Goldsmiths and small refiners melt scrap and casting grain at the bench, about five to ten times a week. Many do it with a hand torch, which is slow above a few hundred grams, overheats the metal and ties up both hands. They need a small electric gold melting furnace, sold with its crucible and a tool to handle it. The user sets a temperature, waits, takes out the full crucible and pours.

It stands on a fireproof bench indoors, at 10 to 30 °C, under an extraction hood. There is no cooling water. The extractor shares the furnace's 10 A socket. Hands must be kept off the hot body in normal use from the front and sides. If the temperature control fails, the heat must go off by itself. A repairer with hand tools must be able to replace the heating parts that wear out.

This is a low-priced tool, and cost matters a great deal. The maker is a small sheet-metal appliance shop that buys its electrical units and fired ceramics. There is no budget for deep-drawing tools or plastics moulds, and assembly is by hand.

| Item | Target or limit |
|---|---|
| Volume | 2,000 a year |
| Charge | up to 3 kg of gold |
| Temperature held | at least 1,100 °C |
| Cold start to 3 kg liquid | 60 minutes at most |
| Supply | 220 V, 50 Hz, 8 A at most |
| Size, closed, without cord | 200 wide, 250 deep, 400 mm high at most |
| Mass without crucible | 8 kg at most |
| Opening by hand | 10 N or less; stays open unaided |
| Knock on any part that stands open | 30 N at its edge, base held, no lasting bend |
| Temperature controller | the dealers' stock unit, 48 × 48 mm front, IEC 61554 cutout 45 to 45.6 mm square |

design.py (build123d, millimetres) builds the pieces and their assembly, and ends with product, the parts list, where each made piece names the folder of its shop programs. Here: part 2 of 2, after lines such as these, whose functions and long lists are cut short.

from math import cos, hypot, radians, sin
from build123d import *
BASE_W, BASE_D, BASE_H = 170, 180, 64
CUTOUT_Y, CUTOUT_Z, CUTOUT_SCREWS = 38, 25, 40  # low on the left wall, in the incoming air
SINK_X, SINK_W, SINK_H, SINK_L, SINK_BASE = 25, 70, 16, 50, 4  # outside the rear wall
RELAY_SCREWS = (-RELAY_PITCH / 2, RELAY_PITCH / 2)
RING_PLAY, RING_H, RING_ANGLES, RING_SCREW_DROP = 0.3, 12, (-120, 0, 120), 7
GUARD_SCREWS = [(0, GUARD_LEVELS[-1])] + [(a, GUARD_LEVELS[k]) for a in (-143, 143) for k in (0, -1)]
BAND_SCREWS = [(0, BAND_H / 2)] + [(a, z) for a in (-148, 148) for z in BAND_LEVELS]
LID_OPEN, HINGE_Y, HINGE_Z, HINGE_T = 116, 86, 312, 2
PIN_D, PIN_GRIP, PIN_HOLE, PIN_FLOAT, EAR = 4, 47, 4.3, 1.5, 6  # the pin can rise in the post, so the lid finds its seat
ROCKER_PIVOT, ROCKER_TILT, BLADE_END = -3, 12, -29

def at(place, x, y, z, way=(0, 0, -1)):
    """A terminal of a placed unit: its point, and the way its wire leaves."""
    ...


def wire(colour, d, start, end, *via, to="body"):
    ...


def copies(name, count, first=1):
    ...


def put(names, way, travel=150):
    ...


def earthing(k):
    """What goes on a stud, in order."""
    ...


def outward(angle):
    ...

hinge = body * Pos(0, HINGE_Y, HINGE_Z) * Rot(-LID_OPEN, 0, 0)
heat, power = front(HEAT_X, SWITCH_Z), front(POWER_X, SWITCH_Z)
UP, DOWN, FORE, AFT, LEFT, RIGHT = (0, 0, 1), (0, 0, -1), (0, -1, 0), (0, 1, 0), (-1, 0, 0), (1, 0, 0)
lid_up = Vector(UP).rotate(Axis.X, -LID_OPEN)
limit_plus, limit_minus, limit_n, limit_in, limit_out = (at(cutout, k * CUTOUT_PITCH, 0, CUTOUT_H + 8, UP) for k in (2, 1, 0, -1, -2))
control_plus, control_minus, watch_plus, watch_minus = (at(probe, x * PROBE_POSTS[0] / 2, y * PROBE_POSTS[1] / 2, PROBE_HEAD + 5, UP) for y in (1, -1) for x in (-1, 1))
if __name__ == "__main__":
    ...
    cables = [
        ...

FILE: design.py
        wire("white", 1.6, watch_minus, limit_minus, ((-28, 23, 42), (-1, 0.2, -0.5))),
    ]

    def made(folder, material, finish):
        return {"folder": folder, "material": material, "finish": finish}

    def unit(name, finish, material, grams, **more):
        return {"bought": name, "finish": finish, "material": material, "grams": grams, **more}

    def thread(male, d, pitch, start, end):
        return {"male": male, "d": d, "pitch": pitch, "from": start, "to": end}

    BLUE, DARK, STEEL, STAINLESS = "#0b4fd0 paint", "#252b36 paint", "steel DC01", "stainless steel 304"
    WHITE = "#f1f0ea plastic"
    FIBRE = "ceramic fibre board"  # the 1430 C grade, brushed with rigidiser at the mouth; blankets and gasket are the same fibre as flexible felt
    HINGE_STEEL = "structural steel S355"  # the cold-forming grade S355MC
    METER = "PID temperature controller 48 x 48, 220 V 3 W, type K input, 12 V relay drive, with ratchet clamp"
    LIMITER = "over-temperature cut-out, type K input, 1250 C, 220 V 2 W, relay 250 V 16 A, latched open until switched off"  # reads the second junction
    RED, GREEN = (f"rocker switch 22 x 30, double pole, 250 V 16 A, {colour}" for colour in ("red", "green"))
    guard_ways = [outward(a) for a, _ in GUARD_SCREWS]
    band_ways = [Vector(outward(a)).rotate(Axis.X, -LID_OPEN) for a, _ in BAND_SCREWS]
    guard_spacers, band_spacers = copies("Spacer", 5), copies("Spacer", 5, 6)
    product = {
        "name": "Benchtop gold melting furnace",
        "yearly": 2000,
        "pieces": {
            "Housing": made("housing", STEEL, BLUE),
            "Bottom cover": made("cover", STEEL, BLUE),
            "Pillar": made("pillar", "ceramic steatite", WHITE),
            "Raised plate": made("plate", "galvanised steel DX51D", BLUE),  # its underside stays bright, to radiate less onto the base
            "Can": made("can", "mild steel S235", DARK),
            "Can floor": made("can_floor", STEEL, DARK),
            "Lead sleeve": made("sleeve", "ceramic steatite", WHITE),
            "Floor board": made("floor_board", FIBRE, WHITE),
            "Chamber": made("chamber", "ceramic Al2O3", "#a9a699 plastic"),
            "Heating coil": {**made("coil", "kanthal FeCrAl", "steel"), "flexible": True},
            "Short lead": {**made("short_lead", "kanthal FeCrAl", "steel"), "set": True},
            "Long lead": {**made("long_lead", "kanthal FeCrAl", "steel"), "set": True},
            "Cement jacket": made("jacket", "castable refractory ceramic", "#cfcabb plastic"),
            "Inner blanket": made("inner_blanket", FIBRE, WHITE),
            "Outer blanket": made("outer_blanket", FIBRE, WHITE),
            "Fibre gasket": made("gasket", FIBRE, "#b9b7ae plastic"),
            "Collar": made("collar", FIBRE, WHITE),
            "Top ring": made("top_ring", STAINLESS, STAINLESS),
            "Spacer": made("spacer", "ceramic steatite", WHITE),
            "Guard": made("guard", STEEL, BLUE),
            "Hinge post": made("post", HINGE_STEEL, BLUE),
            "Hinge leaf": made("leaf", HINGE_STEEL, BLUE),
            "Lid bracket": made("bracket", STAINLESS, STAINLESS),
            "Lid cup": made("cup", STAINLESS, STAINLESS),
            "Lid plug": made("lid_plug", FIBRE, WHITE),
            "Lid band": made("band", STEEL, BLUE),
            "Heat sink": {**made("heat_sink", "aluminium 6063-T6", "aluminium"), "threads": [thread(False, 4, 0.7, [x, 0, 0], [x, 0, SINK_H]) for x in RELAY_SCREWS]},
            "Crucible": made("crucible", "graphite", "#2b2b2d plastic"),
            "Tongs": made("tongs", "stainless spring steel 301", STAINLESS),
            "Clinch nut M3": {"bought": "CLINCH M3"},
            "Clinch nut M4": {"bought": "CLINCH M4"},
            "Wave washer M3": {"bought": "DIN137 M3"},
            "Wave washer M4": {"bought": "DIN137 M4"},
            "Screw M3x6": {"bought": "ISO7045 M3x6"},
            "Screw M3x14": {"bought": "ISO7045 M3x14"},
            "Screw M4x8": {"bought": "ISO7045 M4x8"},
            "Screw M4x12": {"bought": "ISO7045 M4x12"},
            "Can screw": {"bought": "ISO7045 M4x16", "material": STAINLESS, "finish": STAINLESS},
            "Earth screw": {"bought": "ISO7045 M4x20", "material": STAINLESS, "finish": STAINLESS},
            "Leaf screw": {"bought": "ISO7045 M3x10"},
            "Leaf nut": {"bought": "ISO4032 M3"},
            "Ring screw": {"bought": "TAPPING 2.9x6.5"},
            "Guard screw": {"bought": "TAPPING 3.5x19"},
            "Band screw": {"bought": "TAPPING 3.5x19", "material": "stainless steel 420", "finish": STAINLESS},
            "Hinge pin": {"bought": f"RIVET {PIN_D}x{PIN_GRIP}"},  # named by its grip as set: the blank is 4 x 52, and its second head is spun over in place, leaving end play
            "Earth stud": {"bought": "STUD M4x12"},
            "Bonding stud": {"bought": "STUD M4x8"},
            "Earth nut": {"bought": "ISO4032 M4"},
            "Lamp nut": {"bought": "ISO4035 M8x0.75"},
            "Fuse holder nut": {"bought": "ISO4035 M12x1"},
            "Cord gland": {"bought": "GLAND M16", "finish": "black plastic"},
            "Gland nut": unit("gland locknut M16x1.5", "black plastic", "PA6", 2, threads=[thread(False, 16, 1.5, [0, 0, 0], [0, 0, 5])]),
            "Earth lug": unit("crimp ring terminal M4", "tin", "copper", 1),
            "Lid lug": unit("crimp ring terminal M3", "tin", "copper", 1),
            "Foot": unit("screw-on rubber foot 20 x 8 with steel bush", "black rubber", "rubber", 3),
            "Controller": unit(METER, "#aab2ba plastic", "ABS V0", 150),
            "Controller display": unit(METER, "#3a2226 plastic", "PC", 2),
            "Controller clamp": unit(METER, "white plastic", "ABS V0", 5),
            "Pilot lamp": unit("neon pilot lamp M8, 220 V 0.3 W, green", "#0d5a48 plastic", "PC", 4, threads=[thread(True, 8, 0.75, [0, 0, 0], [0, 0, -18])]),
            "Heat switch": unit(RED, "black plastic", "PA6", 12),
            "Red rocker": unit(RED, "#b3202c plastic", "PC", 3),
            "Power switch": unit(GREEN, "black plastic", "PA6", 12),
            "Green rocker": unit(GREEN, "#0aa344 plastic", "PC", 3),
            "Thermocouple": unit("duplex thermocouple, two junctions type K, ceramic sheath 6 x 80, 1300 C, with ceramic terminal head", WHITE, "ceramic Al2O3", 40),
            "Terminal block": unit("porcelain terminal block, 2 pole, 6 mm2, 250 V 30 A, screw clamps", WHITE, "porcelain", 25),
            "Thermal cut-out": unit(LIMITER, "black plastic", "PBT-GF30 V0", 45, threads=[thread(False, 3, 0.5, [s * CUTOUT_SCREWS / 2, 0, 0], [s * CUTOUT_SCREWS / 2, 0, 7]) for s in (-1, 1)]),
            "Relay": unit("solid state relay 240 V 25 A, input 3 to 32 V DC", "black plastic", "PBT-GF30 V0", 110),
            "Fuse holder": unit("panel fuse holder M12 with fuse 5 x 20, 250 V 10 A", "black plastic", "bakelite", 8, threads=[thread(True, 12, 1, [0, 0, 0], [0, 0, -10])]),
            "Mains plug": unit("earthed mains plug 250 V 16 A, moulded on a cord 3 x 1 mm2", "black plastic", "PVC", 50),
        },
        "bodies": {
            "body": ["Housing-1"],
            "lid": ["Hinge leaf-1", "Lid bracket-1", "Lid cup-1", "Lid plug-1", "Lid band-1", "Lid lug-1", *copies("Leaf screw", 2), *copies("Wave washer M3", 2),
                    *copies("Leaf nut", 2), *band_spacers, *copies("Band screw", 5)],
            "red rocker": ["Red rocker-1"],
            "green rocker": ["Green rocker-1"],
        },
        "joins": [
            ["Can floor-1", "Can-1", "weld"],  # TIG, from below
            ["Hinge post-1", "Can-1", "weld"],  # held in a jig off the can's rim; two staggered rows of seven spots, 8 apart, down the middle of the pad
            ["Lid bracket-1", "Lid cup-1", "weld"],  # four spots on the lap, two on the upright
            ["Short lead-1", "Heating coil-1", "weld"],  # TIG, along the lap
            ["Long lead-1", "Heating coil-1", "weld"],
            ["Lid plug-1", "Lid cup-1", "glue"],  # bedded on its back in refractory cement
            ["Cement jacket-1", "Chamber-1", "glue"],
            ["Heating coil-1", "Cement jacket-1", "glue"],  # bedded in that cement
            ["Earth stud-1", "Housing-1", "press"],
            ["Bonding stud-1", "Bottom cover-1", "press"],
            ["Bonding stud-2", "Hinge post-1", "press"],
            *[[nut, "Housing-1", "press"] for nut in copies("Clinch nut M4", 4) + copies("Clinch nut M3", 3)],
            *[[nut, "Can floor-1", "press"] for nut in copies("Clinch nut M4", 5, 5)],
            ["Heat switch-1", "Housing-1", "snap"],
            ["Power switch-1", "Housing-1", "snap"],
        ],
        "joints": [
            {"name": "lid", "type": "hinge", "on": "body", "moves": "lid", "at": hinge.position, "axis": RIGHT, "range": [0, LID_OPEN]},
            {"name": "heat", "type": "hinge", "on": "body", "moves": "red rocker", "at": at(heat, 0, 0, ROCKER_PIVOT)[0], "axis": RIGHT,
             "range": [0, 2 * ROCKER_TILT], "holds_by": ["Red rocker-1", "Heat switch-1"]},
            {"name": "power", "type": "hinge", "on": "body", "moves": "green rocker", "at": at(power, 0, 0, ROCKER_PIVOT)[0], "axis": RIGHT,
             "range": [-2 * ROCKER_TILT, 0], "holds_by": ["Green rocker-1", "Power switch-1"]},
        ],
        "stops": [{"joint": "lid", "at": 0, "between": ["Hinge leaf-1", "Hinge post-1"]}, {"joint": "lid", "at": LID_OPEN, "between": ["Lid plug-1", "Collar-1"]}],
        "cables": cables,
        "beside": ["Crucible-1", "Tongs-1"],
        "order": [
            {"put": ["Housing-1"]},
            {"put": copies("Clinch nut M4", 2), "path": [[0, 0, 5], [30, 0, 0], [0, 0, -40]]},  # all four are pressed into the flat, before it is folded
            {"put": copies("Clinch nut M4", 2, 3), "path": [[0, 0, 5], [-30, 0, 0], [0, 0, -40]]},
            put(copies("Clinch nut M3", 3), UP, 30),
            put("Earth stud-1", AFT, 30),
            put(copies("Pillar", 5), UP, 30),
            put("Raised plate-1", UP, 30),
            {"group": "floor", "steps": [{"put": ["Can floor-1"]}, put(copies("Clinch nut M4", 5, 5), UP, 30)]},
            {"group": "can", "steps": [{"put": ["Can-1"]}, put("Hinge post-1", AFT, 30), put("@floor", DOWN, 30), put("Bonding stud-2", RIGHT, 30)]},
            put("@can", UP, 30),
            put("Earth lug-5", DOWN),
            put(copies("Wave washer M4", 5), DOWN),
            put([*copies("Can screw", 4), "Earth screw-1"], DOWN),
            {"group": "heater", "steps": [
                {"put": ["Chamber-1"]}, {"put": ["Heating coil-1"], "in_place": "wound"},  # under tension, its ends tied down until the cement has set
                put(["Short lead-1", "Long lead-1"], RIGHT, 30), {"put": ["Cement jacket-1"], "in_place": "poured"},
                put("Floor board-1", DOWN, 90), put("Inner blanket-1", UP, 180), put("Outer blanket-1", UP, 180)]},  # the blankets are wrapped on and taped
            put("@heater", UP, 280),  # the leads are still straight; a tube pushed up through each sleeve hole guides them
            put(copies("Lead sleeve", 2), DOWN, 120),
            put("Fibre gasket-1", UP, 50),
            put("Collar-1", UP, 50),
            put("Top ring-1", UP, 50),
            *[put(f"Ring screw-{k}", outward(a), 30) for k, a in enumerate(RING_ANGLES, 1)],
            put("Heat sink-1", AFT, 30),
            {"put": ["Relay-1"], "path": [[0, -15, 0], [0, 0, -90]]},
            {"put": copies("Screw M4x12", 2), "path": [[0, -40, 0], [0, 0, -70]]},
            put(["Controller-1", "Controller display-1"], FORE),
            {"put": ["Controller clamp-1"], "path": [[0, 88, 0], [15, 0, 0], [0, 0, -90]]},
            put("Thermocouple-1", DOWN, 180),
            {"put": ["Terminal block-1"], "path": [[0, -11, 0], [0, 0, -80]]},  # once the leads are bent over
            put(copies("Wave washer M3", 3, 3), DOWN),
            put(copies("Screw M3x14", 3), DOWN),
            *[{"put": [name], "path": [[0, -15, 0], [0, 0, -70]]} for name in earthing(1) + earthing(2)],
            put("Cord gland-1", AFT, 30),
            {"put": ["Gland nut-1"], "path": [[0, -15, 0], [20, 0, 0], [0, 0, -70]]},
            put("Fuse holder-1", AFT, 50),
            {"put": ["Fuse holder nut-1"], "path": [[0, -35, 0], [0, 0, -70]]},
            {"put": ["Thermal cut-out-1"], "path": [[0, -12, 0], [30, 0, 0], [0, 0, -70]]},
            put(copies("Screw M3x6", 2), LEFT, 30),
            put("Pilot lamp-1", FORE, 40),
            {"put": ["Lamp nut-1"], "path": [[0, 27, 0], [0, 0, -70]]},
            put(["Heat switch-1", "Red rocker-1"], FORE, 50),
            put(["Power switch-1", "Green rocker-1"], FORE, 50),
            {"group": "cover", "steps": [{"put": ["Bottom cover-1"]}, put("Bonding stud-1", DOWN, 30), *[put(name, UP, 30) for name in earthing(3)]]},
            put("@cover", DOWN, 30),
            put(copies("Foot", 4), DOWN, 30),
            put(copies("Screw M4x8", 4), DOWN, 30),
            *[put(name, way, 30) for name, way in zip(guard_spacers, guard_ways)],  # here and on the lid, each is held in the gap as its screw goes in
            put("Guard-1", UP, 240),
            *[put(name, way, 30) for name, way in zip(copies("Guard screw", 5), guard_ways)],
            *[{"put": [name], "path": [[-10, 0, 0], [0, 40, 0]]} for name in earthing(4)],
            {"group": "lid", "steps": [
                {"put": ["Lid cup-1"]}, put("Lid bracket-1", lid_up, 60), put("Lid plug-1", -lid_up, 60),
                *[put(name, way, 30) for name, way in zip(band_spacers, band_ways)],
                put("Lid band-1", -lid_up, 60),
                *[put(name, way, 30) for name, way in zip(copies("Band screw", 5), band_ways)],
                put("Hinge leaf-1", -lid_up, 30), put(copies("Leaf screw", 2), -lid_up, 30),
                *[put(names, lid_up, 60) for names in ("Lid lug-1", copies("Wave washer M3", 2), copies("Leaf nut", 2))]]},
            put("@lid", AFT, 60),
            put("Hinge pin-1", RIGHT, 60),
            put(["Mains plug-1", "Crucible-1", "Tongs-1"], UP, 30),
        ],
        "show": [
            {"move": {"heat": 2 * ROCKER_TILT}, "seconds": 0.3}, {"move": {"power": -2 * ROCKER_TILT}, "seconds": 0.4},
            {"move": {"lid": LID_OPEN}, "seconds": 1.5}, {"move": {"heat": 0}, "seconds": 0.4}, {"light": True, "seconds": 1.5},
            {"move": {"heat": 2 * ROCKER_TILT}, "seconds": 0.4}, {"light": False, "seconds": 0.2}, {"move": {"lid": 0}, "seconds": 1.5},
        ],
        "carries": [{"on": ["Collar-1"], "newtons": 35}],
        "spec": {
            "volts": 220, "watts": 1500, "hot": {"Heating coil-1": 1200},
            "size": [BASE_W, None, None],
            "mates": [["Housing-1", "cutout 48"]],
            "work": [{"drive": "lid", "by": "hand", "out": "lid", "travel": LID_OPEN}],
        },
    }
